**Six-axis motion platform, 3,500 kg**

**Who and why**
- Training centres and test houses need to shake cabins, turrets and antennas in an indoor hall.
- The product is a Stewart platform: a moving frame on six legs that change length.
- About 12 a year, to order. The maker is a small steel fabricator and machine builder, with no casting patterns or dies.

**Load and motion**
- Payload 3,500 kg, its centre of mass up to 1 m above the frame.
- Travel from neutral, one axis at a time: surge and sway ±350 mm, heave ±300 mm, roll and pitch ±18°, yaw ±20°.
- Speed: surge and sway 0.7 m/s, heave 0.6 m/s, roll and pitch 40°/s.
- Acceleration: surge and sway 7 m/s², heave 8 m/s².
- Holds the payload at any of these limits for as long as wanted.

**Safety**
- In a power cut the payload stays up.
- A leg that runs at full speed into its end must break nothing.

**Place**
- At rest it fits 3.6 × 3.5 m of floor, with the top no higher than 2.1 m. The control cabinet stands apart.
- Dry hall, three-phase 380 V, no oil on the floor.
- The hall's hoist lifts 500 kg; nothing lifted during installation may weigh more.
- Drives and their wear parts are changed with the legs standing in place.

**Must mate with**
- Payload cradles: six M20 screws in three pairs at 120°. The screws of a pair stand 180 mm apart, on a line 1,197 mm from the centre. Each has a shear sleeve of 30 mm.
- Level concrete floor, M20 anchors.

# The design

**What the legs must do**

I start with the worst load on one leg. Payload and frame together come to about 3.9 t. In surge at 7 m/s² the payload's force acts 1.28 m above the upper joints: 1 m over the frame, and 0.28 m from the top face down to the joints. Solving the six leg forces gives about 30 kN of push at mid-travel and 32 kN at the end of the surge. On the return the legs pull with up to 19 kN. A foot is then lifted with 20 kN at mid-travel and about 27 kN at the end, so the feet must be anchored.

The legs stand in pairs on three feet, and each pair splits to two frame corners that lie between the feet. Six upright legs would carry the weight but resist no sideways push. The lower joints lie at radius 1,380, 290 apart; the upper ones at radius 1,078, 262 apart. At mid-stroke a leg is 1,678 long and rises 52°.

Pitch sets the stroke. At 18° the worst leg moves 268 mm; every other single-axis limit needs less. A 500 stroke gives only ±250, so I take 600. It reaches just over 20° of roll and pitch, which I make the machine's own rating. I could put the upper joints straight under the cradle screws, at 1,197. The worst leg would then move about 290 mm at 18°, and 20° would no longer fit the stroke.

**A leg that fits under the frame**

Hydraulic cylinders would be slim, but they bring oil into the hall. I use ball screws of 50 × 16 driven by servo motors. With the motor in line, its 273 mm body and 58 mm shaft would replace 78 mm of belt housing. The leg grows by 253 mm and the top rises to about 2.13 m, over the limit. So the motor lies beside the screw, 170 mm out, on two toothed belts.

The belts also gear down, 47 to 27. The motor gives 28 N m lasting: 28 × 1.74 × 2π / 0.016 × 0.9 = 17.2 kN. Geared one to one it would give 9.9 kN, while I estimate 16.4 kN in the worst leg at full tilt. The drive's limit of 95 N m gives 58 kN. At 4,600 rpm the leg runs at 705 mm/s; 40°/s of pitch needs about 600.

Heave at 8 m/s² takes about 24 N m for the load. The rotor, 7.5 kg at 46 mm radius, takes 34 more, and screw and pulleys some 15. At 9 m/s², my own rating, I estimate 89 N m with losses, close under the limit, so that rating waits for a measured torque.

The chromed rod is a C45 tube, 80 outside and 60 inside. If the whole extended leg of 1,978 mm were no stiffer than that, it would buckle at π² × 210,000 × 1.37 × 10⁶ / 1,978² = 726 kN. Two taper roller bearings hold the screw's lower end in both directions. Its free end runs in a small bearing that slides inside the rod. A bronze key on the nut's carrier runs in a keyway in the tube and stops the nut from turning.

**Joints that swing and do not twist**

Large spherical plain bearings seldom tilt more than 15°, and a roll of 18° alone bends most of the upper joints further than that. I use twelve universal joints on bought crosses with 48 mm needle cups. At the drive's full 58 kN each end of a pin carries 29 kN, 33 mm from where its 36 mm arm leaves the middle of the cross: about 210 MPa, under half the 440 MPa or more at which the core of 16MnCr5 yields. Fatigue at the arm's root is still to be worked out.

Two universal joints leave a leg no freedom to twist, which the frame's motion needs. So each rod head turns on a two-way thrust bearing. The seats on feet and frame slope so that at mid-stroke each fork faces its leg within 5°, and the swing is shared between both sides.

**The ends of the stroke**

Software stops come first, then a switch at 301.5 mm from mid-stroke, then a polyurethane sleeve at 303. A runaway leg holds an estimated 1.6 kJ, most of it in the rotor: ½ × 0.0079 × 482² = 920 J. The upper sleeve has 208 cm³; at 8 J/cm³ that is 1.7 kJ, in 32 mm of crush. The margin is thin and rests on a material figure, so a drop test must prove it. At the other end of the stroke, a skirt on the rod head passes over the collar while the lower sleeve gives. That sleeve also takes the weight's work: 1.6 kJ + 16.4 kN × 32 mm = 2.1 kJ, against 236 cm³ × 8 = 1.9 kJ. It must grow to about 265 cm³ before release.

**Frame and feet**

The cradle bosses stand within 130 mm, in plan, of the upper joints. The payload therefore goes down through boss, corner pad and bracket, and the 150 × 100 box tubes mainly tie the corners together. A closed deck would add weight and carry nothing, so the frame stays open.

Each foot is a 20 mm plate under a welded block with two sloping seats. An outer plate, 35 thick, takes two of the six anchors. Channels tie the feet together and carry the cables.

**Making twelve a year**

Without patterns or dies, the feet, brackets and frame are welded from S355 plate and box tube. Most plates are laser-cut, and tabs locate the sloping seats for welding. Fork seats are bored and tapped after welding, so weld distortion doesn't move the joint centres. Payload bosses are faced level after welding for the same reason.

The forks are 42CrMo4, turned at the flange and milled from four sides, with both ears bored in line. One pattern serves 18 of the 24; those on the feet have a wider flange. Leg parts are mostly turned, and ground pilots centre the tube, so nothing is machined at assembly. Belt covers are 2 mm aluminium sheet. Motors, screws, bearings, belts, pulleys, crosses and seals are bought.

**Cables**

Each motor has a 16 mm power cable and an 8 mm signal cable. They loop past the lower joint to the foot, and those from the front feet lie in the tie channels. All end at a connector box on the rear foot, where the cabinet plugs in. The lead of the frame's inertial unit and the frame's earth lead run down one rear leg.

**Assembly and service**

Universal joints are built on the bench and bolted on by their flanges, with screws placed between the ears where a driver reaches them. On site the feet are joined, levelled and anchored, then the legs go on. A bracket is held over each pair, and the legs run out until their spigots enter. The frame comes down last.

For a belt change the motor lifts out with its rimless pulley. A 13 mm gap under the screw's pulley lets the 12 mm belts off with the leg in place. The brake leaves with the motor, so that leg must be clamped first; otherwise it runs in and the frame drops. The other five legs are run to its length, which levels the frame and leaves at most about 10 kN on each. A split steel ring, 80 bore and 50 high, is set on the collar and closed round the wiped rod with four M12 screws at 80 N m. Each screw pulls with 33 kN, so at a friction of 0.1 the ring holds 2 × 4 × 33 × 0.1 = 26 kN. A leg that has stopped too far in for the ring is first let down onto its buffer, 41 mm at most, by opening its brake with everyone clear. The ring comes with the machine as a loose tool; the model doesn't have it yet, so it must be drawn before release.

The ring is no help when a whole leg comes out, because five legs can't hold the frame up. The payload must then come off first; the hall's 500 kg hoist can't lift it, so I must ask the buyer what can. The bare frame is let down onto three bought trestles under its long tubes. They carry its 410 kg and about half of the legs' 900 kg, some 0.9 t in all.

**Check against the brief**

- Payload 3,500 kg, 1 m up: met by the drives; 32 kN at worst against 58 kN of peak thrust. Strength isn't shown: welds and screws must be worked out for 32 kN of push and 19 of pull, with fatigue.
- Travel: met; 268 of 300 mm at worst.
- Speed: met; about 600 of 705 mm/s.
- Acceleration: met by calculation for short bursts; about 80 N m with losses in heave, against 95. Steady shaking at 8 m/s² takes about 50 N m rms, over the lasting 28. The buyer must say how long it runs; long runs need a larger motor.
- Holding at the limits: met with the brakes set, 41 kN against an estimated 16.4. On the motors alone, 17.2 leaves too little over an estimate, so the leg forces must be recalculated from weighed parts. Combined tilts can ask more, and the controller must refuse them.
- Power cut: the brakes hold 60 × 1.74 × 2π / 0.016 = 41 kN a leg against 16.4, so holding is met. Stopping from full speed on brakes alone is to be tested.
- Runaway leg: missed by the sum at the lower end until that sleeve grows; then both ends are to be tested.
- Floor and height: met; 3.23 m wide, about 3.12 m deep with cable loops, 1.82 m high.
- Lifts: the frame with its brackets is about 410 kg by estimate, a leg about 150. Met, to be confirmed by weighing. The whole machine is about 1.9 t.
- Service with legs in place: met for motors and belts, with that leg clamped, 26 kN of hold against 10; missed for the ball screws, their bearings, guides and seals, for which the leg must come out. I need the buyer's answer before release: may the payload come off and a spare leg of about 150 kg go in while the worn one is repaired, or must I redesign the cylinder? The model still has the cylinder as it is, without that redesign.
- Cradle, floor and supply: met; six M20 bosses with 30 mm seats, 22 mm anchor holes, 380 V.
- No oil on the floor: met; the legs hold only grease, behind seals.

The nut can be greased only with its leg parked fully in, through a plugged hole in the tube.

design.py (build123d, millimetres) builds the pieces and their assembly, and ends with product, the parts list, where each made piece names the folder of its shop programs. Its other words: bodies: what moves as one, the first standing still; joins: how the copies of a body hold; joints: a tree, each at 0 in the pose drawn; stops: copies that meet at the end of a range; loops: pins that close a linkage; couples: gears, screws, belts and cables; cables: drawn only; order: each copy with the way it comes from, and how far; show: about six seconds of the product at work; stands: false if it is held, hung or bolted down; mounted: what a wall, door or bench holds; carries: the load of its use; yearly: how many are made in a year; spec: the ratings, loads, sizes and flows of such a product; drives: what moves each axis; tools: tool points with their payload. Part 1 of 3:

FILE: design.py
import math
from typing import NamedTuple

from build123d import *


def sin(a): return math.sin(math.radians(a))
def cos(a): return math.cos(math.radians(a))
def tan(a): return math.tan(math.radians(a))
def ring(radius, angles): return [(radius * cos(a), radius * sin(a)) for a in angles]
def both(*points): return [(side * x, y) for x, y in points for side in ((1, -1) if x else (1,))]


class Roof(NamedTuple):
    """A welded block with two sloping seats. Its ridge is radial, and the joint centres lie on its X axis."""
    radius: float  # from the machine's axis to the joint centres
    half: float  # half the distance between them
    rise: float  # their height over the plate that the block stands on
    tilt: float  # of the ridge
    slope: float  # of the seats
    fork: float  # from a joint centre to its seat
    t: float  # plate thickness
    outer: float  # end of the seats along the ridge, away from the machine's axis
    inner: float
    width: float  # from the ridge to the eave, in plan
    tabs: tuple  # places of the seats' tabs, down the slope

    @property
    def ridge(self): return -(self.fork - self.half * sin(self.slope)) / cos(self.slope)

    @property
    def down(self): return self.half * cos(self.slope) + self.ridge * sin(self.slope)

    def floor(self, y): return -(self.rise + y * sin(self.tilt)) / cos(self.tilt)


class Key(NamedTuple):
    """A parallel key."""
    w: float
    h: float
    length: float
    seat: float  # from the axis to the floor of the shaft's seat
    way: float  # and to that of the hub's keyway
    start: float  # from the shaft's end


class Plug(NamedTuple):
    """A round plug, screwed up into the motor's socket at this point."""
    at: tuple
    d: float
    thread: float
    length: float


# Standard threads and fits
PITCH = {4: 0.7, 5: 0.8, 6: 1, 8: 1.25, 10: 1.5, 12: 1.75, 16: 2, 20: 2.5}
CLEAR = {4: 4.5, 5: 5.5, 6: 6.6, 8: 9, 10: 11, 12: 13.5, 16: 17.5}
SPIGOT_PLAY, PILOT_PLAY, PRESS, DRILL_POINT = 0.12, 0.04, 0.05, 0.3  # turned spigots, ground pilots of bought parts
BIG_PITCH, FINE_PITCH, RELIEF_W, RELIEF_DEPTH = 2, 1.5, 4, 1.5

# Layout
LEG_L, STROKE = 1678, 600  # between joint centres at mid-stroke; the rated roll and pitch take the whole stroke
OVERTRAVEL = 3  # from each end of the stroke to its buffer; the end switch trips half way
TRAVEL = STROKE / 2 + OVERTRAVEL
LOWER_Z = 212
FORK_H, FOOT_FORK_H = 111, 105

# Foot
FOOT_T, BASE_T, RAIL_T = 20, 16, 10
TONGUE_X, TONGUE_Y, WING_X, WING_Y0, WING_Y1, BASE_X, BASE_Y1 = 155, 1030, 360, 1115, 1545, 262, 1620
BASE_NOSE_X, BASE_Y0, BASE_KNEE_Y = 186, 1245, 1450
ANCHOR_D = 22  # for M20 floor anchors
WING_ANCHORS = both((297, 1160), (297, 1460))
BASE_BOLTS = both((0, 1275), (139, 1275), (234, 1434), (234, 1585))
RAIL_W, RAIL_X, RAIL_SCREWS_Y, RAIL_PIN_D, RAIL_PIN_STEP = 46, 132, (1058, 1186), 8, 32
BLOCK = Roof(1380, 145, LOWER_Z - FOOT_T - BASE_T, 30, 30, FOOT_FORK_H, 20, 120, -127, 205, (48, 170))
TAB_W, TAB_PLAY, TAB_RELIEF_D = 30, 0.4, 7
SIDE_T, RIB_X, FINGERS_Y = 16, 58, (0, 60)
SEAT_HOLE_D, SEAT_HOLES = 8, both((76, 76), (76, -76))
STAY_T, STAY_X, STAY_TOP, STAY_CORNER = 16, 198, -160, 20
STAY_BOLTS = both((0, -194), (0, -244), (166, -194), (166, -244))
ANCHOR_T, ANCHOR_Y0, ANCHOR_L = 35, BASE_Y1 + 1, 132
OUTER_ANCHORS = both((163, 82))
BEAM_L, BEAM_W, BEAM_H, BEAM_T, BEAM_BEND_R, BEAM_RADIUS, BEAM_NOSE_H, BEAM_SLOPE_L = 2136, 100, 52, 5, 6, 940, 20, 36
BEAM_BOLTS = both((1042, 24), (1042, -24))

# Top frame
FRAME_W, FRAME_H, FRAME_CORNER_R, SHORT_RADIUS, LONG_RADIUS, MITRE = 150, 100, 10, 1272, 796, 30
FRAME_WALL, VENT_D = 6, 8
PAD_T, PAD_REACH, BRACKET_T, BRACKET_X, BRACKET_Y0 = 20, 680, 16, 205, 945
BRACKET_BOLTS = both((0, -1252), (175, -1252), (0, -972), (175, -972))
BOSS_D, BOSS_HOLE_D, BOSS_PROUD, BOSSES_X = 48, 48.1, 2, (90, -90)  # the payload stands on six faced bosses
BOSS_BEVEL, BOSS_WELD_D = 4, 40  # a boss is welded into a bevel of the top wall, and to the pad through a hole under it
BOSSES = [(x, FRAME_W / 2 - SHORT_RADIUS) for x in BOSSES_X]
PAYLOAD_THREAD_L, SLEEVE_D, SLEEVE_DEPTH = 45, 30, 8  # M20, and a seat for a shear sleeve
BRACKET = Roof(1078, 131, 145, 12, 36, FORK_H, 16, 120, -94, 180, (38, 100))
GUSSET_T, GUSSET_X, GUSSET_L, GUSSET_H = 20, 75, 32, 48
LUG_T, LUG_X, LUG_REACH, LUG_H, LUG_HEEL, LUG_TOE_H = 50, 130, 86, 168, 100, 12
LUG_EYE_D, LUG_EYE = 24, (-43, -90)
IMU_SIZE, IMU_Y, IMU_SCREWS, IMU_THREAD_L, IMU_PLUG_L = (70, 50, 24), -1040, both((29, 0)), 10, 25

# Universal joints
EAR_R, EAR_IN, EAR_OUT, EAR_TIP = 35, 48, 74, 8
EAR_TAPER, TAPER_Z = 9, -10  # the ears open toward their tips, so that the cross threads in
THROAT, FOOT_THROAT, THROAT_R, NECK_Y, NECK_Z, NECK_R = 76, 70, 22, 55, 56, 10.5
FLANGE_D, FLANGE_T, FOOT_FLANGE_D, FOOT_FLANGE_T = 150, 15, 190, 18
FORK_BOLTS = ring(62, (43, 137, 223, 317))  # between the ears of both forks, where a driver passes the finished joint
FOOT_FORK_BOLTS = ring(80, (34, 53, 127, 146, 214, 233, 307, 326))
SPIGOT_D, SPIGOT_H, NUT_ROOM_D, NUT_ROOM_DEPTH = 80, 3, 72, 13
CUP_D, CUP_IN, CUP_OUT = 48, 40, 67.5  # cross kit 48 x 135
CLIP_T, CLIP_GROOVE_D, CLIP_GROOVE_W = 1.75, 50.5, 1.85  # DIN 472 for a bore of 48
CROSS_R, ARM_D, JOURNAL_D, JOURNAL_TIP, JOURNAL_PLAY, CROSS_BOSS_D, CROSS_BOSS_L = 23, 36, 32, 62, 0.02, 12, 33

# Belt drive; heights are along the leg from the lower joint centre
DRIVE_RING_D, DRIVE_RING_T = 160, 5
RING_SPIGOT_D = 100
HOUSING_R, HOUSING_END, HOUSING_H, PLATE_T, COVER_T = 93, 286, 60, 18, 2
FLOOR_T, ROOM_R, WALL_END, WALL_IN, END_WALL = 15, 69, 40, 66, 24
TIE_RADIUS, TIE_SEAT, TIE_HEAD_D = 78, 11, 17.5
TIE_BOLTS, PLATE_BOLTS = ring(TIE_RADIUS, (15, 165, 245, 295)), ring(TIE_RADIUS, (75, 105))
END_Y = HOUSING_END - END_WALL / 2
END_BOLTS, END_THREAD_L, DOWELS, DOWEL_D, DOWEL_L = both((42, END_Y)), 18, [*ring(81, (205,)), (0, END_Y)], 8, 20
DOWEL_DEPTHS = (DOWEL_L / 2 + 2, HOUSING_H)
DOWEL_SLOT_L, DOWEL_SLOT_ANGLE = 10, math.degrees(math.atan2(DOWELS[1][1] - DOWELS[0][1], DOWELS[1][0] - DOWELS[0][0]))
COVER_ROWS, COVER_Y, COVER_CORNER, END_COVER_X, COVER_HOLE_D = (7.5, 69), (0, 105, 210), (END_Y, 43), 63, 7
HOUSING_Z = FORK_H + DRIVE_RING_T
PLATE_Z = HOUSING_Z + HOUSING_H
DECK_Z = PLATE_Z + PLATE_T
BELT_PITCH, BELT_W, BELT_BACK, MOTOR_TEETH, SCREW_TEETH = 8, 12, 2.6, 27, 47  # two belts 8MGT, either of which holds the brake's torque
CORD_OFFSET, GROOVE_DEPTH, GROOVE_ROOT_W, GROOVE_FLARE, ROOT_R, TOOTH_R = 0.8, 3.4, 3.6, 14, 2, 0.9  # the 8MGT tooth gap in arcs and lines
MOTOR_Y = 170.1  # for a belt of 80 teeth
BELT_PLAY, RIM_T, RIM_H = 1, 1.5, 3.5
PULLEY_Z = HOUSING_Z + FLOOR_T + BELT_W + BELT_PLAY  # a belt passes under the screw's pulley
PULLEY_W = 2 * BELT_W + 3 * BELT_PLAY + 2 * RIM_T
BELTS_Z = [PULLEY_Z + RIM_T + BELT_PLAY + k * (BELT_W + BELT_PLAY) for k in range(2)]
SHAFT_D, SHAFT_END_Z, CENTRE_THREAD_L = 32, 148, 28
MOTOR_KEY, SCREW_KEY = Key(10, 8, 45, 11, 19.3, 2), Key(12, 8, 28, 15, 23.3, 23)  # DIN 6885
HUB_D, WASHER_D, WASHER_T, WASHER_SEAT, LOCKNUT_ROOM_D = 55, 44, 8, -0.5, 90
TENSION_T, TENSION_X, TENSION_IN, TENSION_OUT, TENSION_TRAVEL = 12, 90, 77, 91, 8
TENSION_EAR, TENSION_BOLTS, SLOT_WASHER = (62, 100), both((76, 86), (76, -86)), (8.4, 16, 1.6)
DECK_THREADS = [(x, MOTOR_Y + y) for x, y in TENSION_BOLTS]
HUB_WAY_D = 90  # the motor lifts out with its pulley
JACK_L, JACK_W, JACK_THREAD_L = 110, 16, 16
MOTOR_Z = DECK_Z + TENSION_T
MOTOR_W, MOTOR_L, MOTOR_BEVEL, MOTOR_FLANGE_T, FLUTE_D = 155, 273, 30, 14, 22
CAP_H, SEAM, CAP_SCREWS, CAP_NOTCH_D, CAP_HEAD = 25, 1, both((70, 49), (70, -49)), 13, (8.5, 5)
PILOT_D, PILOT_H, MOTOR_BOLTS = 130, 3.5, ring(82.5, (45, 135, 225, 315))  # IEC flange F165
BOX_W, BOX_OUT, BOX_H, SHIELD_H, SHIELD_T = 70, 28, 34, 76, 2
PLUG_Y, PLUG_Z = MOTOR_W / 2 + BOX_OUT / 2, MOTOR_L - BOX_H
POWER_NECK_D, POWER_SOCKET_L = 25, 18  # the M40 socket stands clear below the shield
POWER_PLUG = Plug((-16, PLUG_Y + 10, MOTOR_L - SHIELD_H - POWER_SOCKET_L), 46, 40, 65)
SIGNAL_PLUG = Plug((18, PLUG_Y, PLUG_Z), 21, 17, 42)
SOCKETS, SOCKET_L = [(BOX_W / 2, PLUG_Y + step, PLUG_Z + BOX_H / 2) for step in (6, -6)], 12  # M8, for the end switches
ROTOR_D, ROTOR_Z, BRAKE_D, BRAKE_Z, ENCODER_D, ENCODER_Z, MOTOR_JOURNAL_D = 92, (25, 165), 118, (178, 216), 58, (228, 258), 40

# Cylinder
THRUST_FLANGE_D, THRUST_FLANGE_H, THRUST_D, THRUST_H, FLARE_H = 176, 25, 140, 117, 34
THRUST_SPIGOT_D, THRUST_SPIGOT_H, LIP_D = 110, 13, 68
SHAFT_SEAL = (HUB_D, 72, 8)  # it runs on the pulley's hub
BEARING, CONE_W = (40, 90, 25.25), 23  # a matched pair of taper roller bearings 31308, face to face
LOCKNUT = (40, 68, 22)  # KMTA 8
RETAINER_D, RETAINER_BORE, RETAINER_H, SPANNER_HOLES, SPANNER_D, SPANNER_DEPTH = 96, 70, 15.5, ring(41, (0, 180)), 6, 7
BUFFER, TOP_BUFFER, BUFFER_H = (80, 99.5, 110.3), (85, 101.5, 109), 86  # bore, outside, ribs; each gives 32 with nothing else in the way, and then fills nine tenths of its room
BUFFER_RIB_W, BUFFER_RIBS_Z = 3, (12, 43)
BEARING_Z = DECK_Z
CONES_Z = BEARING_Z + BEARING[2] - CONE_W
RETAINER_Z = BEARING_Z + 2 * BEARING[2]
TUBE_Z = RETAINER_Z + RETAINER_H
TUBE_D, TUBE_BORE = 125, 110
TUBE_L, TUBE_PILOT_D, TUBE_PILOT_PLAY, TUBE_PILOT_L, COLLAR_SOCKET = 850, 121, 0.08, 18, 38
TUBE_TOP_Z, TUBE_SOCKET = TUBE_Z + TUBE_L, DECK_Z + THRUST_H - TUBE_Z
GUIDE_W, GUIDE_H, GUIDE_L, GUIDE_TO, GUIDE_PLAY, GUIDE_SCREWS = 16, 8, 52, 58, 0.3, (-15, 15)
GUIDE_THREAD_L, GUIDE_HEAD_D, GUIDE_HEAD_H = 7, 10, 5.5
LOCK_Z, LOCK_L = 274, 10  # four set screws keep the guide key's torque from unscrewing the tube
BUFFER_SCREW_Z = TUBE_TOP_Z - BUFFER_RIBS_Z[1] - BUFFER_RIB_W - 3  # four screws hold the top buffer up by its rib
SWITCH_D, SWITCH_L, SWITCH_ANGLES, BORE_CLEAR = 8, 22, (45, 90), 0.5  # each switch is set in its thread, just outside the bore, then locked
NIPPLE_THREAD_L, GREASE_D = 9, 4
SCREW_D, LEAD, SCREW_TOP_Z, SCREW_COLLAR_D, SCREW_COLLAR_H = 50, 16, 1105, 54, 10
TIP_BEARING, TIP_RING_H, TIP_PLAY, TIP_LEAD, TIP_BARB = (25, 47, 12), 19, 0.5, 3, 0.6
NUT_D, NUT_BELOW, NUT_ABOVE, NUT_FLANGE_D, NUT_FLANGE_T, NUT_BOLTS = 75, 53, 41, 108, 18, ring(45, range(30, 360, 60))
NUT_Z = TUBE_Z + BUFFER_H + TRAVEL
LUBE_ANGLE, LUBE_ROOM_D, LUBE_SEAT, LUBE_PLUG_D, LUBE_PLUG_L = 240, 12, 4, 10, 8  # parked, the nut's nipple stands behind a plug in the tube
CARRIER_Z = NUT_Z + NUT_FLANGE_T
CARRIER_D, CARRIER_L, CARRIER_WAY = 109, TUBE_TOP_Z - BUFFER_H - TRAVEL - CARRIER_Z, 53
AIR_W, AIR_FLOOR, AIR_HOLE_D, AIR_HOLE_Z = 20, 45, 6, 48  # air passes the carrier by a groove, and enters the rod by a hole
BAND_W, BAND_T, BAND_PLAY, BAND_Z = 40, 1.5, 0.1, 7
ROD_D, ROD_PLAY = 80, 0.09  # as ground; chromed it measures 79.95
ROD_BORE, PLUG_THREAD_D, PLUG_L, PLUG_PILOT_D, PLUG_PILOT_L = 60, 64, 40, 66, 10  # alike at both ends
ROD_Z = CARRIER_Z + CARRIER_L
COLLAR_D, COLLAR_H, COLLAR_EDGE, COLLAR_Z = 145, 112, 4, TUBE_TOP_Z - COLLAR_SOCKET
COLLAR_HOLES, DRIVER_D, DRIVER_DEPTH = ring(58, (90, 270)), 8, 12  # for a pin spanner, which tightens both the tube's threads
BUSH_D, BUSH_H = 90, 50
BUSH_PRESS, BUSH_BORE = 0.1, 80.14  # pressed in, its bore closes to 80.05: 0.1 of play on the chromed rod
SEAL_D, SEAL_H, SEAL_Z, WIPER_H, LIP_SQUEEZE = 90, 9, 92, 7, 0.55
BREATHER_Z, BREATHER_THREAD, BREATHER_DEPTH, VENT_RADIUS, VENT_BORE = 57, 16, 12, 55.5, 9
ELBOW_H, ELBOW_L, TAIL_L = 18, 46, 62
COLLAR_NIPPLE, COLLAR_NIPPLE_Z, HEAD_NIPPLE, HEAD_NIPPLE_Z = 225, 72, 159, 50
HEAD_D, HEAD_H, HEAD_RING_T = 155, 63, 8
HEAD_Z = LEG_L - FORK_H - HEAD_RING_T - HEAD_H
SWIVEL_BEARING, SWIVEL_NUT = (50, 90, 34), (50, 70, 14)  # a sealed two-way thrust bearing ZKLN 5090
SWIVEL_SHIM = (70, 90, 0.3)  # DIN 988; the bearing comes up to 0.25 narrow, so the shim is picked for a nip of 0.02 to 0.07
SKIRT_D, SKIRT_H = 148, 25  # the head passes over the collar while the lower buffer gives
HEAD_SEAT, HEAD_LIP_D, SHOULDER_D, ROD_END_T = 31, 82, 64, 8
ROD_TOP_Z = HEAD_Z + HEAD_SEAT - ROD_END_T - 1

# Wiring
POWER_D, SIGNAL_D, SENSOR_D, LEAD_D = 16, 8, 3.5, 5
JUNCTION_SIZE, JUNCTION_Y, JUNCTION_SCREWS, JUNCTION_THREAD_L, JUNCTION_FOOT = (240, 104, 120), 80, both((154, 42), (154, -42)), 12, (328, 20, 4)
GLANDS_Y, GLANDS_Z, GLAND_L = (-34, 0, 34), {POWER_D: 54, SIGNAL_D: 86}, 22  # high enough to clear the floor anchors
GLAND_D = {POWER_D: 30, SIGNAL_D: 22, LEAD_D: 16}
IMU_GLAND, EARTH_GLANDS = (-1, 17, 108), [(-1, -17, 108), (1, -34, 22)]
POWER_SOCKETS = [(x, z) for x in (-89, -31, 27) for z in (33, 89)]  # M40
SIGNAL_SOCKETS = [(x, z) for x in (73, 102) for z in (20, 48, 76, 104)][1:]  # M17
FRAME_EARTH, BASE_EARTH, EARTH_THREAD_L = (-45, 60), (178, 118), 12
TAG_D, TAG_T, TAG_L, TAG_BARREL_D = 11, 1, 16, 6  # ring terminal DIN 46234 6-6
CLAMP_SIZE, CLAMPS_X, LANES = (24, 76, 25), (-560, 0, 560), {POWER_D: 27, SIGNAL_D: 12}

# Places of the feet, corners, joints and legs
THIRDS = [Rot(0, 0, 120 * k) for k in range(3)]
PAIRS = [(k, side) for k in range(3) for side in (1, -1)]
SPAN = math.dist((BLOCK.half, BLOCK.radius), tuple((THIRDS[1] * Pos(BRACKET.half, -BRACKET.radius)).position)[:2])
UPPER_Z = LOWER_Z + math.sqrt(LEG_L**2 - SPAN**2)
PAD_Z = UPPER_Z + BRACKET.rise + BRACKET_T
TOP_Z = PAD_Z + PAD_T + FRAME_H
BOSS_H = FRAME_H + BOSS_PROUD
BLOCKS = [third * Pos(0, BLOCK.radius, LOWER_Z) * Rot(BLOCK.tilt, 0, 0) for third in THIRDS]
BRACKETS = [third * Pos(0, -BRACKET.radius, UPPER_Z) * Rot(180 + BRACKET.tilt, 0, 0) for third in THIRDS]
BEAMS = [third * Pos(0, -BEAM_RADIUS, FOOT_T) for third in THIRDS]
MOTOR, JUNCTION, IMU = Pos(0, MOTOR_Y, MOTOR_Z), Pos(0, ANCHOR_Y0 + JUNCTION_Y, ANCHOR_T), THIRDS[2] * Pos(0, IMU_Y, PAD_Z + PAD_T)
PAD_EARTH = Pos(0, IMU_Y, PAD_T) * Pos(*FRAME_EARTH)
EARTHS = [IMU * Pos(*FRAME_EARTH) * Rot(0, 0, 90), Pos(0, ANCHOR_Y0, ANCHOR_T) * Pos(*BASE_EARTH)]


def up(z): return Pos(0, 0, z)
def way(place, x, y, z): return (place * Pos(x, y, z)).position - place.position
def facing(point, direction): return Plane(point, z_dir=direction).location
def radial(angle, radius, z): return Rot(0, 0, angle) * Pos(radius, 0, z) * Rot(0, 90, 0)
def seat_place(frame, roof, side): return frame * Pos(side * roof.half, 0, 0) * Rot(0, side * roof.slope, 0)


def cross_place(fork, along):
    """The cross in a fixed fork: Y is that fork's pin, X the pin of the fork on the leg."""
    first = way(fork, 0, 1, 0)
    second = first.cross(along)
    return Plane(fork.position, second, second.cross(first)).location


FLIP, ACROSS = Rot(180, 0, 0), Rot(0, 0, 90)
FOOT_FORKS = [seat_place(BLOCKS[k], BLOCK, side) for k, side in PAIRS]
TOP_FORKS = [seat_place(BRACKETS[(k + side) % 3], BRACKET, side) for k, side in PAIRS]
AXES = [(top.position - foot.position).normalized() for foot, top in zip(FOOT_FORKS, TOP_FORKS)]
LOWER_CROSSES = [cross_place(fork, axis) for fork, axis in zip(FOOT_FORKS, AXES)]
UPPER_CROSSES = [cross_place(fork, -axis) for fork, axis in zip(TOP_FORKS, AXES)]
LEGS = [Plane(cross.position, way(cross, 1, 0, 0), axis).location for cross, axis in zip(LOWER_CROSSES, AXES)]
HEADS = [Plane(leg.position, way(cross, side, 0, 0), axis).location * ACROSS for leg, cross, axis, (_, side) in zip(LEGS, UPPER_CROSSES, AXES, PAIRS)]
DRIVE_FORKS = [leg * ACROSS * FLIP for leg in LEGS]
ROD_FORKS = [head * Pos(0, 0, LEG_L) for head in HEADS]
FORKS = FOOT_FORKS + DRIVE_FORKS + TOP_FORKS + ROD_FORKS
CROSSES = LOWER_CROSSES + UPPER_CROSSES
EARS = [Rot(-90, 0, 0), Rot(90, 0, 0)]
SIDE_HOLES = [(y, z) for y in COVER_Y for z in COVER_ROWS] + [COVER_CORNER]
COVER_HOLES = [  # point on the housing, and the way out of it
    *[((side * HOUSING_R, y, z), (side, 0, 0)) for side in (1, -1) for y, z in SIDE_HOLES],
    *[((0, -HOUSING_R, z), (0, -1, 0)) for z in COVER_ROWS],
    *[((x, HOUSING_END, z), (0, 1, 0)) for x in (END_COVER_X, -END_COVER_X) for z in COVER_ROWS],
]
DRIVE_FORK_BOLTS = [(y, x) for x, y in FORK_BOLTS]
LOCK_PORTS = [radial(45 + 90 * k, THRUST_D / 2, LOCK_Z - DECK_Z) for k in range(4)]
BUFFER_PORTS = [radial(90 * k, TUBE_D / 2, BUFFER_SCREW_Z - TUBE_Z) for k in range(4)]
TRIP = STROKE / 2 + OVERTRAVEL / 2
SWITCH_PORTS = [radial(angle, TUBE_D / 2, z - TUBE_Z) for angle, z in zip(SWITCH_ANGLES, (NUT_Z - TRIP, ROD_Z + TRIP))]
LUBE_PORT = radial(LUBE_ANGLE, TUBE_D / 2, NUT_Z + NUT_FLANGE_T / 2 - STROKE / 2 - TUBE_Z)
NUT_PORT = radial(LUBE_ANGLE, NUT_FLANGE_D / 2 - LUBE_SEAT, NUT_FLANGE_T / 2)
BREATHER_PORT, COLLAR_PORT = radial(180, COLLAR_D / 2, BREATHER_Z), radial(COLLAR_NIPPLE, COLLAR_D / 2, COLLAR_NIPPLE_Z)
HEAD_PORT = radial(HEAD_NIPPLE, HEAD_D / 2, HEAD_NIPPLE_Z)
CROSS_PORT = radial(45, CROSS_BOSS_L, 0)
TO_BORE = up(BORE_CLEAR - (TUBE_D - TUBE_BORE) / 2)
SWITCH_NUTS = [up(TUBE_Z) * port for port in SWITCH_PORTS]
SWITCHES = [nut * TO_BORE for nut in SWITCH_NUTS]
FOOT_BEAM_BOLTS = both(*[tuple((THIRDS[1] * Pos(x, y - BEAM_RADIUS)).position)[:2] for x, y in BEAM_BOLTS if x > 0])
LOW, HIGH = (Align.CENTER, Align.CENTER, Align.MIN), (Align.CENTER, Align.CENTER, Align.MAX)


def outline(*corners, plane=Plane.XY, edge=fillet):
    """A polygon; a corner's third number rounds or chamfers it."""
    points = [c[:2] for c in corners]
    turn = sum(a[0] * b[1] - a[1] * b[0] for a, b in zip(points, points[1:] + points[:1]))
    with BuildSketch(plane) as sketch:
        Polygon(*(points if turn > 0 else points[::-1]), align=None)
        for corner in corners:
            if len(corner) > 2:
                edge(sketch.vertices().sort_by_distance(corner[:2])[0], corner[2])
    return sketch.sketch


def symmetric(*corners, plane=Plane.XY):
    """An outline from its right half."""
    return outline(*corners, *[(-c[0], *c[1:]) for c in corners[::-1] if c[0]], plane=plane)


def half_section(*corners):
    """The section of a round piece, as (radius, z) or (radius, z, chamfer)."""
    return outline(*corners, plane=Plane.XZ, edge=chamfer)


def sleeve(bore, outside, height, edge=0.5):
    return half_section((bore / 2, 0, edge), (outside / 2, 0, edge), (outside / 2, height, edge), (bore / 2, height, edge))


def holes(points, d, z, depth=None, up=False):
    """Holes from the face at z, downward or up."""
    with Locations(*[Pos(x, y, z) * (FLIP if up else Rot()) for x, y in points]):
        Cylinder(d / 2, depth or z, align=HIGH, mode=Mode.SUBTRACT)


def pin_holes(points, d, z, depth):
    """Blind holes that end in the drill's point."""
    holes(points, d, z, depth)
    with Locations(*[(x, y, z - depth) for x, y in points]):
        Cone(0, d / 2, DRILL_POINT * d, align=HIGH, mode=Mode.SUBTRACT)


def pilot_depth(d, depth): return depth + 3 * PITCH[d]


def tapped(places, d, depth):
    """Blind threads; each place's Z points out of the work."""
    with Locations(*places):
        Cylinder(d / 2, depth, align=HIGH, mode=Mode.SUBTRACT)
        Cylinder(round(d - PITCH[d], 1) / 2, pilot_depth(d, depth), align=HIGH, mode=Mode.SUBTRACT)


def ports(places, d, depth):
    with Locations(*places):
        Cylinder(d / 2, depth, align=HIGH, mode=Mode.SUBTRACT)


def mouth(part, d, z, size=0.5):
    """Lead-in chamfers on the bores of this diameter."""
    chamfer([e for e in part.edges().filter_by(GeomType.CIRCLE) if abs(e.radius - d / 2) < 0.01 and abs(e.arc_center.Z - z) < 0.01], size)


# Foot

def make_foot_plate():
    with BuildPart() as part:
        extrude(symmetric((TONGUE_X, TONGUE_Y, 5), (TONGUE_X, WING_Y0, 5), (WING_X, WING_Y0, 15), (WING_X, WING_Y1, 15),
                          (BASE_X, WING_Y1, 5), (BASE_X, BASE_Y1, 15)), FOOT_T)
        holes(WING_ANCHORS, ANCHOR_D, FOOT_T)
        holes(BASE_BOLTS, 16, FOOT_T)
        holes(FOOT_BEAM_BOLTS + both(*[(RAIL_X, y) for y in RAIL_SCREWS_Y]), 12, FOOT_T)
    return part.part


def make_foot_rail():
    with BuildPart() as part:
        extrude(symmetric((RAIL_W / 2, TONGUE_Y, 5), (RAIL_W / 2, BASE_Y0 - 1, 5)), RAIL_T)
        with Locations(*[(0, y, RAIL_T) for y in RAIL_SCREWS_Y]):
            CounterSinkHole(CLEAR[12] / 2, 2.24 * 12 / 2, counter_sink_angle=90)
        holes([(0, y + RAIL_PIN_STEP) for y in RAIL_SCREWS_Y], RAIL_PIN_D, RAIL_T)
    return part.part


def make_block_base():
    with BuildPart() as part:
        extrude(symmetric((BASE_NOSE_X, BASE_Y0, 15), (BASE_X, BASE_KNEE_Y, 30), (BASE_X, BASE_Y1, 15)), BASE_T)
        holes(BASE_BOLTS, CLEAR[16], BASE_T)
    return part.part


def seat_bevels(roof, side=1):
    """The mitre at the ridge, and the face that stands on the plate; their normals point into the seat."""
    up = Vector(-side * cos(roof.tilt) * sin(roof.slope), sin(roof.tilt), cos(roof.tilt) * cos(roof.slope))
    return [Plane((-side * roof.down, 0, roof.t), z_dir=(side * cos(roof.slope), 0, sin(roof.slope))),
            Plane(Vector(0, 0, roof.t + roof.fork) - up * roof.rise, z_dir=up)]


def seat(roof, side, bolts, ends, fingers=(), plain=()):
    """A sloping seat, with tabs for the plates at these ends and notches for the side plate's fingers."""
    eave = roof.width / cos(roof.slope) - roof.down
    inner = roof.inner + roof.t * (roof.inner in ends)
    with BuildPart() as part:
        with BuildSketch():
            add(outline((-roof.down, inner), (eave, inner), (eave, roof.outer - roof.t), (-roof.down, roof.outer - roof.t)))
            with Locations(*[(s - roof.down, y - math.copysign(roof.t / 2, y)) for y in ends for s in roof.tabs]):
                Rectangle(TAB_W, roof.t)
            for y in fingers:
                with Locations((eave, y)):
                    Rectangle(2 * SIDE_T / cos(roof.slope) + 1, TAB_W + 2 * TAB_PLAY, mode=Mode.SUBTRACT)
        extrude(amount=roof.t)
        for bevel in seat_bevels(roof):
            split(bisect_by=bevel)
        holes([(0, 0)], SPIGOT_D, roof.t)
        mouth(part, SPIGOT_D, roof.t)
        holes(bolts, 12, roof.t)
        if plain:
            holes(plain, SEAT_HOLE_D, roof.t)
        if side < 0:
            mirror(about=Plane.YZ, mode=Mode.REPLACE)
    return part.part


def make_block_seat_right(): return seat(BLOCK, 1, FOOT_FORK_BOLTS, [BLOCK.outer], FINGERS_Y, SEAT_HOLES)
def make_block_seat_left(): return seat(BLOCK, -1, FOOT_FORK_BOLTS, [BLOCK.outer], FINGERS_Y, SEAT_HOLES)


def standing_face(roof, y, drop=0):
    """Where a plate across the ridge meets the plate under it. Its Z = 0 lies at y, and its Z points inward."""
    return Plane((0, roof.floor(y) - drop / cos(roof.tilt), 0), z_dir=(0, cos(roof.tilt), -sin(roof.tilt)))


def gable(roof, y, bolts=()):
    """The plate that closes a block's end, notched for the seats' tabs."""
    eave, bottom = roof.ridge - roof.width * tan(roof.slope), roof.floor(y)
    sides = [(roof.width, eave), (roof.width, bottom)] if eave > bottom else [((roof.ridge - bottom) / tan(roof.slope), bottom)]
    with BuildPart() as part:
        with BuildSketch():
            add(symmetric((0, roof.ridge), *sides))
            for side in (1, -1):
                with Locations(*[Pos(0, roof.ridge) * Rot(0, 0, -side * roof.slope) * Pos(side * s, 0) for s in roof.tabs]):
                    Rectangle(TAB_W + 2 * TAB_PLAY, 2 * roof.t, mode=Mode.SUBTRACT)
                    with Locations(*both((TAB_W / 2, -roof.t))):
                        Circle(TAB_RELIEF_D / 2, mode=Mode.SUBTRACT)
        extrude(amount=roof.t)
        split(bisect_by=standing_face(roof, y))
        if bolts:
            holes(bolts, 16, roof.t)
    return part.part


def make_block_back(): return gable(BLOCK, BLOCK.outer, STAY_BOLTS)


def make_block_side():
    back, eave = BLOCK.outer - BLOCK.t, BLOCK.ridge - BLOCK.width * tan(BLOCK.slope)
    top = eave - BLOCK.t * cos(BLOCK.slope)
    toe = (-BLOCK.rise - (top - 6) * cos(BLOCK.tilt)) / sin(BLOCK.tilt)
    with BuildPart() as part:
        with BuildSketch():
            add(outline((toe, top - 6), (back, BLOCK.floor(back)), (back, top), (toe, top)))
            with Locations(*[(y, (top - 4 + eave) / 2) for y in FINGERS_Y]):
                Rectangle(TAB_W, eave - top + 4)
        extrude(amount=SIDE_T)
    return part.part


def make_block_rib():
    back, front = BLOCK.outer - BLOCK.t, BLOCK.inner + 6
    top = BLOCK.ridge - (RIB_X + SIDE_T / 2) * tan(BLOCK.slope) - BLOCK.t / cos(BLOCK.slope)
    with BuildPart() as part:
        extrude(outline((front, BLOCK.floor(front)), (back, BLOCK.floor(back)), (back, top), (front, top)), SIDE_T)
    return part.part


STAY_FOOT = standing_face(BLOCK, BLOCK.outer + STAY_T, FOOT_T + BASE_T - ANCHOR_T)


def make_stay_plate():
    with BuildPart() as part:
        extrude(symmetric((STAY_X - STAY_CORNER, STAY_TOP), (STAY_X, STAY_TOP - STAY_CORNER), (STAY_X, STAY_FOOT.origin.Y)), STAY_T)
        split(bisect_by=STAY_FOOT)
        holes(STAY_BOLTS, CLEAR[16], STAY_T)
    return part.part


def make_anchor_plate():
    with BuildPart() as part:
        extrude(symmetric((STAY_X, 0), (STAY_X, ANCHOR_L, 12)), ANCHOR_T)
        holes(OUTER_ANCHORS, ANCHOR_D, ANCHOR_T)
        tapped([Pos(x, JUNCTION_Y + y, ANCHOR_T) for x, y in JUNCTION_SCREWS], 6, JUNCTION_THREAD_L)
        tapped([Pos(*BASE_EARTH, ANCHOR_T)], 6, EARTH_THREAD_L)
    return part.part


def make_tie_beam():
    inner = BEAM_W / 2 - BEAM_T
    with BuildPart() as part:
        extrude(symmetric((0, 0), (BEAM_W / 2, 0, BEAM_BEND_R + BEAM_T), (BEAM_W / 2, BEAM_H), (inner, BEAM_H),
                          (inner, BEAM_T, BEAM_BEND_R), (0, BEAM_T), plane=Plane.YZ), BEAM_L / 2, both=True)
        extrude(symmetric((BEAM_L / 2, 0), (BEAM_L / 2, BEAM_NOSE_H), (BEAM_L / 2 - BEAM_SLOPE_L, BEAM_H), plane=Plane.XZ),
                BEAM_W, both=True, mode=Mode.INTERSECT)
        holes(BEAM_BOLTS, CLEAR[12], BEAM_T)
        holes([(x, 0) for x in CLAMPS_X], 5, BEAM_T)
    return part.part


# Top frame

def half_side(radius, other): return (2 * other - radius) / math.sqrt(3)


LONG_HALF = half_side(LONG_RADIUS - FRAME_W / 2, SHORT_RADIUS - FRAME_W / 2)
SHORT_HALF = half_side(SHORT_RADIUS - FRAME_W / 2, LONG_RADIUS - FRAME_W / 2)


def frame_tube(half):
    with BuildPart() as part:
        with BuildSketch(Plane.YZ):
            RectangleRounded(FRAME_W, FRAME_H, FRAME_CORNER_R)
            RectangleRounded(FRAME_W - 2 * FRAME_WALL, FRAME_H - 2 * FRAME_WALL, FRAME_CORNER_R - FRAME_WALL, mode=Mode.SUBTRACT)
        extrude(amount=half + FRAME_W, both=True)
        for side in (1, -1):
            split(bisect_by=Plane((side * half, 0, 0), z_dir=(-side * cos(MITRE), sin(MITRE), 0)))
        if half == LONG_HALF:
            holes([(0, 0)], VENT_D, -FRAME_H / 2, FRAME_WALL, up=True)
        else:
            holes([(x, 0) for x in BOSSES_X], BOSS_HOLE_D, FRAME_H / 2, FRAME_H)
            mouth(part, BOSS_HOLE_D, FRAME_H / 2, BOSS_BEVEL)
    return part.part


def make_long_frame_tube(): return frame_tube(LONG_HALF)
def make_short_frame_tube(): return frame_tube(SHORT_HALF)


def make_payload_boss():
    with BuildPart() as part:
        Cylinder(BOSS_D / 2, BOSS_H, align=LOW)
        tapped([up(BOSS_H)], 20, PAYLOAD_THREAD_L)
        holes([(0, 0)], SLEEVE_D, BOSS_H, SLEEVE_DEPTH)
        mouth(part, SLEEVE_D, BOSS_H)
    return part.part


def make_corner_pad():
    ends = [(r * cos(30) - PAD_REACH * sin(30), -r * sin(30) - PAD_REACH * cos(30)) for r in (LONG_RADIUS, LONG_RADIUS - FRAME_W)]
    with BuildPart() as part:
        extrude(symmetric((half_side(SHORT_RADIUS, LONG_RADIUS), -SHORT_RADIUS), *ends), PAD_T)
        holes(BRACKET_BOLTS, 16, PAD_T)
        holes(BOSSES, BOSS_WELD_D, PAD_T)
        tapped([Pos(x, IMU_Y + y, PAD_T) for x, y in IMU_SCREWS], 5, IMU_THREAD_L)
        tapped([PAD_EARTH], 6, EARTH_THREAD_L)
    return part.part


def make_lug():
    with BuildPart() as part:
        extrude(outline((-LUG_REACH, 0, 4), (0, 0), (0, -FRAME_H), (FRAME_W, -FRAME_H), (FRAME_W, -FRAME_H - LUG_TOE_H),
                        (LUG_HEEL, -LUG_H, 10), (-LUG_REACH, -LUG_H, 10)), LUG_T)
        holes([LUG_EYE], LUG_EYE_D, LUG_T)
    return part.part


def make_bracket_plate():
    with BuildPart() as part:
        extrude(symmetric((BRACKET_X, -SHORT_RADIUS, 15), (BRACKET_X, -BRACKET_Y0, 15)), BRACKET_T)
        holes(BRACKET_BOLTS, CLEAR[16], BRACKET_T)
    return part.part


def make_bracket_seat_right(): return seat(BRACKET, 1, FORK_BOLTS, [BRACKET.outer, BRACKET.inner])
def make_bracket_seat_left(): return seat(BRACKET, -1, FORK_BOLTS, [BRACKET.outer, BRACKET.inner])
def make_bracket_front(): return gable(BRACKET, BRACKET.outer)
def make_bracket_back(): return gable(BRACKET, BRACKET.inner + BRACKET.t)


def make_bracket_gusset():
    heel, toe = BRACKET.outer, BRACKET.outer + GUSSET_L
    with BuildPart() as part:
        extrude(outline((heel, BRACKET.floor(heel)), (toe, BRACKET.floor(toe)), (heel + 6, BRACKET.floor(heel) + GUSSET_H),
                        (heel, BRACKET.floor(heel) + GUSSET_H)), GUSSET_T)
    return part.part


# Universal joints

def fork_front(height, neck):
    """A fork seen across its pin: two ears and the throat."""
    toe = NECK_Y + NECK_R + 0.2
    waist = [(toe, -height - 1), (toe, -height), (NECK_Y, -height, NECK_R), (NECK_Y, NECK_Y - EAR_OUT - NECK_Z, NECK_R), (EAR_OUT, -NECK_Z)]
    return symmetric(*(waist if neck else [(EAR_OUT, -height)]), (EAR_OUT, EAR_R - EAR_TIP), (EAR_OUT - EAR_TIP, EAR_R),
                     (EAR_IN + EAR_TAPER, EAR_R), (EAR_IN, TAPER_Z), (EAR_IN, -THROAT if neck else -FOOT_THROAT, THROAT_R))


def fork_side(height):
    """A fork seen along its pin."""
    with BuildSketch() as sketch:
        Circle(EAR_R)
        Rectangle(2 * EAR_R, height, align=(Align.CENTER, Align.MAX))
    return sketch.sketch


def fork(height, flange_d, flange_t, bolts, neck):
    spigot = (SPIGOT_D - SPIGOT_PLAY) / 2
    with BuildPart() as part:
        extrude(Plane.YZ * fork_front(height - flange_t, neck), EAR_R, both=True)
        extrude(Plane.XZ * fork_side(height - flange_t), flange_d, both=True, mode=Mode.INTERSECT)
        revolve(half_section((0, -height - SPIGOT_H), (spigot, -height - SPIGOT_H, 1), (spigot, -height), (flange_d / 2, -height, 1),
                             (flange_d / 2, flange_t - height), (0, flange_t - height)))
        with Locations(*[ear * Pos(0, 0, EAR_OUT) for ear in EARS]):
            CounterSinkHole(CUP_D / 2, CUP_D / 2 + 0.5, EAR_OUT, 90)
        with Locations(*[ear * Pos(0, 0, CUP_OUT) for ear in EARS]):
            Cylinder(CLIP_GROOVE_D / 2, CLIP_GROOVE_W, align=LOW, mode=Mode.SUBTRACT)
        holes(bolts, CLEAR[12], flange_t - height, flange_t)
        if neck:
            holes([(0, 0)], NUT_ROOM_D, -height - SPIGOT_H, NUT_ROOM_DEPTH, up=True)
    return part.part


def make_fork(): return fork(FORK_H, FLANGE_D, FLANGE_T, FORK_BOLTS, True)
def make_foot_fork(): return fork(FOOT_FORK_H, FOOT_FLANGE_D, FOOT_FLANGE_T, FOOT_FORK_BOLTS, False)


def make_cross():
    """One forging, drilled so that its nipple greases all four cups."""
    journal = (JOURNAL_D - JOURNAL_PLAY) / 2
    with BuildPart() as arm:
        revolve(half_section((0, 0), (ARM_D / 2, 0), (ARM_D / 2, CUP_IN - 0.1), (journal, CUP_IN - 0.1), (journal, JOURNAL_TIP, 1.5), (0, JOURNAL_TIP)))
    arms = [radial(a, 0, 0) for a in range(0, 360, 90)]
    with BuildPart() as part:
        Sphere(CROSS_R, rotation=(0, 0, 225))
        with Locations(*arms):
            add(arm.part)
        with Locations(CROSS_PORT):
            Cylinder(CROSS_BOSS_D / 2, CROSS_BOSS_L, align=HIGH)
        ports([CROSS_PORT], 6, NIPPLE_THREAD_L)
        ports([CROSS_PORT], GREASE_D + 1, CROSS_BOSS_L + 3)
        ports([place * up(JOURNAL_TIP) for place in arms[:2]], GREASE_D, 2 * JOURNAL_TIP)
    return part.part


def make_needle_cup():
    r, needles = (CUP_D + PRESS) / 2, (JOURNAL_D + JOURNAL_PLAY) / 2
    with BuildPart() as part:
        revolve(half_section((needles, CUP_IN), (r - 2, CUP_IN), (r - 2, CUP_IN + 3), (r, CUP_IN + 3, 0.8), (r, CUP_OUT, 0.5),
                             (0, CUP_OUT), (0, JOURNAL_TIP + 0.05), (needles, JOURNAL_TIP + 0.05)))
    return part.part


def open_ring(bore, outside, t, gap):
    with BuildPart() as part:
        with BuildSketch():
            Circle(outside / 2)
            Circle(bore / 2, mode=Mode.SUBTRACT)
            Rectangle(outside, gap, align=(Align.MIN, Align.CENTER), mode=Mode.SUBTRACT)
        extrude(amount=t)
    return part.part


def make_cup_ring(): return open_ring(CUP_D - 5, CLIP_GROOVE_D, CLIP_T, 6)


# Belt drive

def housing_plan():
    with BuildSketch() as sketch:
        Circle(HOUSING_R)
        Rectangle(2 * HOUSING_R, HOUSING_END, align=(Align.CENTER, Align.MIN))
    return sketch.sketch


def belt_room():
    """What is milled out of the drive housing. It is open at both sides: with the motor lifted, the belts come off under the screw's pulley with the leg in place."""
    far = HOUSING_END - END_WALL
    with BuildSketch() as room:
        add(symmetric((WALL_IN, 0), (WALL_IN, WALL_END, 6), (HOUSING_R + 20, WALL_END), (HOUSING_R + 20, far)))
        Circle(ROOM_R)
    return room.sketch


COVER_THREAD_L = 10


def cover_threads(low, high):
    return [facing((x, y, z - low), out) for (x, y, z), out in COVER_HOLES if low < z < high]


def drive_ring_section():
    spigot, top = (RING_SPIGOT_D - SPIGOT_PLAY) / 2, DRIVE_RING_T + SPIGOT_H
    return half_section((SPIGOT_D / 2, 0, 0.5), (DRIVE_RING_D / 2, 0, 0.5), (DRIVE_RING_D / 2, DRIVE_RING_T, 0.5), (spigot, DRIVE_RING_T), (spigot, top, 1), (SPIGOT_D / 2, top, 0.5))


def make_drive_ring():
    with BuildPart() as part:
        revolve(drive_ring_section())
        holes(DRIVE_FORK_BOLTS, CLEAR[12], DRIVE_RING_T)
    return part.part


def make_drive_housing():
    with BuildPart() as part:
        extrude(housing_plan(), HOUSING_H)
        extrude(Pos(0, 0, FLOOR_T) * belt_room(), HOUSING_H, mode=Mode.SUBTRACT)
        holes([(0, 0)], RING_SPIGOT_D, 0, SPIGOT_H + 1, up=True)
        mouth(part, RING_SPIGOT_D, 0)
        holes(DRIVE_FORK_BOLTS, 12, FLOOR_T)
        holes(TIE_BOLTS, CLEAR[10], HOUSING_H)
        holes(TIE_BOLTS, TIE_HEAD_D, TIE_SEAT)
        for point, depth in zip(DOWELS, DOWEL_DEPTHS):
            holes([point], DOWEL_D, HOUSING_H, depth)
        tapped([Pos(x, y, HOUSING_H) for x, y in END_BOLTS], 8, END_THREAD_L)
        tapped(cover_threads(0, HOUSING_H), 6, COVER_THREAD_L)
    return part.part


def dowel_slot():
    """The far dowel only clocks the motor plate: its slot points at the near one."""
    with BuildSketch() as sketch:
        with Locations(DOWELS[1]):
            SlotOverall(DOWEL_SLOT_L, DOWEL_D + PILOT_PLAY, DOWEL_SLOT_ANGLE)
    return sketch.sketch


def make_motor_plate():
    with BuildPart() as part:
        with BuildSketch():
            add(housing_plan())
            Circle(THRUST_SPIGOT_D / 2, mode=Mode.SUBTRACT)
            with Locations((0, MOTOR_Y)):
                Circle(HUB_WAY_D / 2, mode=Mode.SUBTRACT)
        extrude(amount=PLATE_T)
        mouth(part, THRUST_SPIGOT_D, PLATE_T)
        holes(TIE_BOLTS + PLATE_BOLTS, CLEAR[10], PLATE_T)
        holes(END_BOLTS, CLEAR[8], PLATE_T)
        holes(DECK_THREADS, 8, PLATE_T)
        holes(DOWELS[:1], DOWEL_D, PLATE_T)
        extrude(dowel_slot(), PLATE_T, mode=Mode.SUBTRACT)
        tapped(cover_threads(HOUSING_H, HOUSING_H + PLATE_T), 6, COVER_THREAD_L)
    return part.part


JACK_THREAD = facing((0, TENSION_OUT, TENSION_T / 2), (0, 1, 0))


def tension_plan():
    x, y = TENSION_EAR
    return symmetric((x - 15, -TENSION_IN, 10), (x, -y, 6), (TENSION_X, -y, 8), (TENSION_X, y, 8), (x, y, 4), (x - 3, TENSION_OUT, 3))


def make_tension_plate():
    with BuildPart() as part:
        with BuildSketch():
            add(tension_plan())
            with Locations(*TENSION_BOLTS):
                SlotCenterToCenter(TENSION_TRAVEL, CLEAR[8], 90, mode=Mode.SUBTRACT)
        extrude(amount=TENSION_T)
        holes([(0, 0)], PILOT_D, TENSION_T)
        mouth(part, PILOT_D, TENSION_T)
        holes(MOTOR_BOLTS, 10, TENSION_T)
        tapped([JACK_THREAD], 6, JACK_THREAD_L)
    return part.part


def make_jack_bar():
    with BuildPart() as part:
        Box(JACK_L, JACK_W, TENSION_T, align=LOW)
        holes([(x, 0) for x, _ in END_BOLTS], CLEAR[8], TENSION_T)
        ports([facing((0, JACK_W / 2, TENSION_T / 2), (0, 1, 0))], CLEAR[6], JACK_W)
    return part.part


def make_belt_cover():
    with BuildPart() as part:
        with BuildSketch():
            Circle(HOUSING_R + COVER_T)
            Rectangle(2 * (HOUSING_R + COVER_T), HOUSING_END, align=(Align.CENTER, Align.MIN))
            add(housing_plan(), mode=Mode.SUBTRACT)
        extrude(amount=HOUSING_H + PLATE_T)
        with Locations(*[facing(point, out) for point, out in COVER_HOLES if out[1] < 1]):
            Hole(COVER_HOLE_D / 2, 2 * COVER_T)
    return part.part


def make_end_cover():
    with BuildPart() as part:
        extrude(symmetric((HOUSING_R + COVER_T, 0, 2), (HOUSING_R + COVER_T, HOUSING_H + PLATE_T, 2)), COVER_T)
        holes(both(*[(END_COVER_X, z) for z in COVER_ROWS]), COVER_HOLE_D, COVER_T)
    return part.part


def tip_radius(teeth): return teeth * BELT_PITCH / (2 * math.pi) - CORD_OFFSET


def toothed(teeth):
    """A pulley's outline: flared gaps with round roots and tips."""
    tip, half = tip_radius(teeth), 180 / teeth
    floor, root, flare = tip - GROOVE_DEPTH, GROOVE_ROOT_W / 2, BELT_PITCH / 2 * tan(GROOVE_FLARE)
    flank = [(floor, 0), (floor, root, ROOT_R), (floor + BELT_PITCH / 2, root + flare)]
    flank = [(x * cos(half) + y * sin(half), x * sin(half) - y * cos(half), *edge) for x, y, *edge in flank]
    with BuildSketch() as tooth:
        add(outline((0, 0), *flank, *[(x, -y, *edge) for x, y, *edge in flank[::-1]]))
        Circle(tip, mode=Mode.INTERSECT)
        fillet([v for v in tooth.vertices() if v.X > tip - 1 and abs(v.Y) > 0.1], TOOTH_R)
    with BuildSketch() as sketch:
        with PolarLocations(0, teeth):
            add(tooth.sketch)
    return sketch.sketch


def keyed_bore(d, key, top, recess_d, recess_h):
    holes([(0, 0)], d, top)
    holes([(0, 0)], recess_d, recess_h)
    Box(key.way, key.w, top, align=(Align.MIN, Align.CENTER, Align.MIN), mode=Mode.SUBTRACT)


def make_screw_pulley():
    """It has both rims. The locknut lies in its underside, and clamps its hub against the bearings."""
    rim, top = tip_radius(SCREW_TEETH) + RIM_H, CONES_Z - PULLEY_Z
    with BuildPart() as part:
        extrude(toothed(SCREW_TEETH), PULLEY_W)
        with Locations((0, 0, 0), (0, 0, PULLEY_W - RIM_T)):
            Cylinder(rim, RIM_T, align=LOW)
        revolve(half_section((0, PULLEY_W), (HUB_D / 2, PULLEY_W), (HUB_D / 2, top, 1.5), (0, top)))
        keyed_bore(BEARING[0], SCREW_KEY, top, LOCKNUT_ROOM_D, LOCKNUT[2])
        mouth(part, BEARING[0], top)
    return part.part


def make_motor_pulley():
    """It has no rim, so that it draws out of the slack belts."""
    top = MOTOR_Z - 1 - PULLEY_Z
    with BuildPart() as part:
        extrude(toothed(MOTOR_TEETH), PULLEY_W)
        revolve(half_section((0, PULLEY_W), (HUB_D / 2, PULLEY_W), (HUB_D / 2, top, 1), (0, top)))
        keyed_bore(SHAFT_D, MOTOR_KEY, top, WASHER_D + 2, SHAFT_END_Z + WASHER_SEAT - PULLEY_Z)
        mouth(part, SHAFT_D, top)
    return part.part


def make_pulley_washer():
    with BuildPart() as part:
        revolve(half_section((0, 0), (WASHER_D / 2, 0, 0.5), (WASHER_D / 2, WASHER_T, 0.5), (0, WASHER_T)))
        with Locations((0, 0, WASHER_T)):
            CounterSinkHole(CLEAR[12] / 2, 2.24 * 12 / 2, counter_sink_angle=90)
    return part.part

def belt_loop(grow):
    big, small = tip_radius(SCREW_TEETH) + grow, tip_radius(MOTOR_TEETH) + grow
    lean = math.degrees(math.asin((big - small) / MOTOR_Y))
    with BuildSketch() as sketch:
        Circle(big)
        with Locations((0, MOTOR_Y)):
            Circle(small)
        add(symmetric((big * cos(lean), big * sin(lean)), (small * cos(lean), MOTOR_Y + small * sin(lean))))
    return sketch.sketch


def make_belt():
    with BuildPart() as part:
        extrude(belt_loop(BELT_BACK), BELT_W)
        extrude(belt_loop(0.02), BELT_W, mode=Mode.SUBTRACT)
    return part.part


def shaft_key(key):
    with BuildPart() as part:
        with BuildSketch(Plane.YZ.offset(key.seat)):
            with Locations((0, key.start + key.length / 2)):
                SlotOverall(key.length, key.w, 90)
        extrude(amount=key.h)
    return part.part


def make_motor():
    half, shaft = MOTOR_W / 2, MOTOR_JOURNAL_D / 2 + 0.03
    with BuildPart() as part:
        for bevel, z, height in ((12, 0, MOTOR_FLANGE_T), (MOTOR_BEVEL, MOTOR_FLANGE_T, MOTOR_L - MOTOR_FLANGE_T)):
            with BuildSketch(Plane.XY.offset(z)) as plan:
                Rectangle(MOTOR_W, MOTOR_W)
                chamfer(plan.vertices(), bevel)
            extrude(amount=height)
        chamfer(part.edges().group_by(Axis.Z)[-1], 3)
        with BuildSketch(Plane.XY.offset(MOTOR_L - CAP_H)):
            add(plan.sketch_local)
            add(offset(plan.sketch_local, -SEAM, mode=Mode.PRIVATE), mode=Mode.SUBTRACT)
        extrude(amount=SEAM, mode=Mode.SUBTRACT)
        holes(CAP_SCREWS, CAP_NOTCH_D, MOTOR_L, CAP_H - 2 * SEAM)
        with Locations(*[(x, y, MOTOR_L - CAP_H + 2 * SEAM) for x, y in CAP_SCREWS]):
            Cylinder(CAP_HEAD[0] / 2, CAP_HEAD[1], align=LOW)
        Cylinder((PILOT_D - PILOT_PLAY) / 2, PILOT_H, align=HIGH)
        holes([(0, 0)], HUB_D + 9, 0, PILOT_H)
        holes(MOTOR_BOLTS, FLUTE_D, MOTOR_L, MOTOR_L - MOTOR_FLANGE_T)
        holes(MOTOR_BOLTS, CLEAR[10], MOTOR_FLANGE_T)
        with Locations((0, half - 4, PLUG_Z)):
            Box(BOX_W, BOX_OUT + 4, BOX_H - 3, align=(Align.CENTER, Align.MIN, Align.MIN))
        with Locations((0, half + BOX_OUT, MOTOR_L + 2)):
            Box(BOX_W, SHIELD_T, SHIELD_H, align=(Align.CENTER, Align.MIN, Align.MAX))
        with Locations(*[facing(point, (1, 0, 0)) for point in SOCKETS]):
            Cylinder(5, SOCKET_L, align=LOW)
        with Locations((POWER_PLUG.at[0], PLUG_Y, PLUG_Z)):
            Cylinder(POWER_NECK_D / 2, SHIELD_H - BOX_H, align=HIGH)
        with Locations(POWER_PLUG.at):
            Cylinder(POWER_PLUG.d / 2, POWER_SOCKET_L, align=LOW)
        for (x, y, z), _, thread, _ in (POWER_PLUG, SIGNAL_PLUG):
            holes([(x, y)], thread, z, 12, up=True)
        revolve(half_section((0, 0), (shaft, 0), (shaft, ROTOR_Z[0] - 2), (ROTOR_D / 2 + 1, ROTOR_Z[0] - 2), (ROTOR_D / 2 + 1, ROTOR_Z[1] + 2), (shaft, ROTOR_Z[1] + 2),
                             (shaft, BRAKE_Z[0]), (BRAKE_D / 2 + 3, BRAKE_Z[0]), (BRAKE_D / 2 + 3, BRAKE_Z[1] + 4), (shaft, BRAKE_Z[1] + 4),
                             (shaft, ENCODER_Z[0]), (ENCODER_D / 2 + 12, ENCODER_Z[0]), (ENCODER_D / 2 + 12, MOTOR_L - 6), (0, MOTOR_L - 6)), mode=Mode.SUBTRACT)
    return part.part


def make_motor_rotor():
    end, shaft, journal = SHAFT_END_Z - MOTOR_Z, (SHAFT_D - 0.02) / 2, MOTOR_JOURNAL_D / 2
    with BuildPart() as part:
        revolve(half_section((0, end), (shaft, end, 1), (shaft, -1), (journal, -1), (journal, ROTOR_Z[0]), (ROTOR_D / 2, ROTOR_Z[0]), (ROTOR_D / 2, ROTOR_Z[1]),
                             (journal, ROTOR_Z[1]), (journal, ENCODER_Z[0] - 2), (5, ENCODER_Z[0] - 2), (5, ENCODER_Z[1] - 8), (0, ENCODER_Z[1] - 8)))
        add(up(end) * shaft_key(MOTOR_KEY), mode=Mode.SUBTRACT)
        holes([(0, 0)], 12, end, CENTRE_THREAD_L, up=True)  # DIN 332 centre thread
    return part.part


def bought_ring(bore, outside, height, edge=0.5):
    with BuildPart() as part:
        revolve(sleeve(bore, outside, height, edge))
    return part.part


def make_motor_brake(): return bought_ring(MOTOR_JOURNAL_D + 1, BRAKE_D, BRAKE_Z[1] - BRAKE_Z[0], 2)
def make_motor_encoder(): return bought_ring(10.5, ENCODER_D, ENCODER_Z[1] - ENCODER_Z[0], 2)


def plug(_, outside, thread, length):
    with BuildPart() as part:
        revolve(half_section((0, 10), (thread / 2, 10, 0.5), (thread / 2, 0), (outside / 2, 0, 1), (outside / 2, -16, 1), (outside / 2 - 2, -16),
                             (outside / 2 - 2, -length, 2), (0, -length)))
    return part.part


# Cylinder

def thread_socket(d, floor, mouth_z):
    """The corners of an inside thread, from its mouth to the relief at its floor."""
    step = math.copysign(RELIEF_W, mouth_z - floor)
    return [(d / 2, mouth_z, 0.5), (d / 2, floor + step), (d / 2 + 0.5, floor + step), (d / 2 + 0.5, floor)]


def tube_socket(floor, mouth_z):
    """The corners of a seat for the tube, from its mouth: the thread, then the pilot's bore."""
    pilot = floor + math.copysign(TUBE_PILOT_L, mouth_z - floor)
    return [*thread_socket(TUBE_D, pilot, mouth_z), (TUBE_PILOT_D / 2, pilot, 0.5), (TUBE_PILOT_D / 2, floor)]


def rod_socket(mouth_z, inward):
    """The corners of a seat in the rod, from its mouth: the pilot's bore, then the thread."""
    pilot, floor = mouth_z + inward * (PLUG_PILOT_L + 1), mouth_z + inward * (PLUG_L + 1 + RELIEF_W)
    return [(PLUG_PILOT_D / 2, mouth_z, 0.5), (PLUG_PILOT_D / 2, pilot), *thread_socket(PLUG_THREAD_D, floor, pilot), (ROD_BORE / 2, floor)]


def rod_plug(shoulder, outward):
    """The corners of what screws into the rod, from its shoulder."""
    pilot, thread = (PLUG_PILOT_D - PILOT_PLAY) / 2, PLUG_THREAD_D / 2
    corners = [(pilot, 0), (pilot, PLUG_PILOT_L, 0.5), (thread - RELIEF_DEPTH, PLUG_PILOT_L), (thread - RELIEF_DEPTH, PLUG_PILOT_L + RELIEF_W),
               (thread, PLUG_PILOT_L + RELIEF_W), (thread, PLUG_L, 1.5)]
    return [(r, shoulder + outward * z, *edge) for r, z, *edge in corners]


def thrust_section():
    seat_top, floor, seal_top = RETAINER_Z - DECK_Z - 1, TUBE_Z - DECK_Z, SHAFT_SEAL[2] - THRUST_SPIGOT_H
    spigot = (THRUST_SPIGOT_D - SPIGOT_PLAY) / 2
    flare = (THRUST_FLANGE_D - THRUST_D) / 2
    with BuildSketch() as sketch:
        add(outline((SHAFT_SEAL[1] / 2, -THRUST_SPIGOT_H, 0.5), (spigot, -THRUST_SPIGOT_H, 1), (spigot, 0), (THRUST_FLANGE_D / 2, 0, 1),
                    (THRUST_FLANGE_D / 2, THRUST_FLANGE_H), (THRUST_D / 2, THRUST_FLANGE_H + flare), (THRUST_D / 2, THRUST_H, 2),
                    *tube_socket(floor, THRUST_H), *thread_socket(RETAINER_D, seat_top, floor), (BEARING[1] / 2, seat_top, 0.5), (BEARING[1] / 2, 0),
                    (LIP_D / 2, 0, 2), (LIP_D / 2, seal_top), (SHAFT_SEAL[1] / 2, seal_top), edge=chamfer))
        fillet(sketch.vertices().sort_by_distance((THRUST_D / 2, THRUST_FLANGE_H + flare))[0], FLARE_H)
        fillet(sketch.vertices().sort_by_distance((THRUST_FLANGE_D / 2, THRUST_FLANGE_H))[0], 12)
    return Plane.XZ * sketch.sketch


TIE_THREAD_L = 16
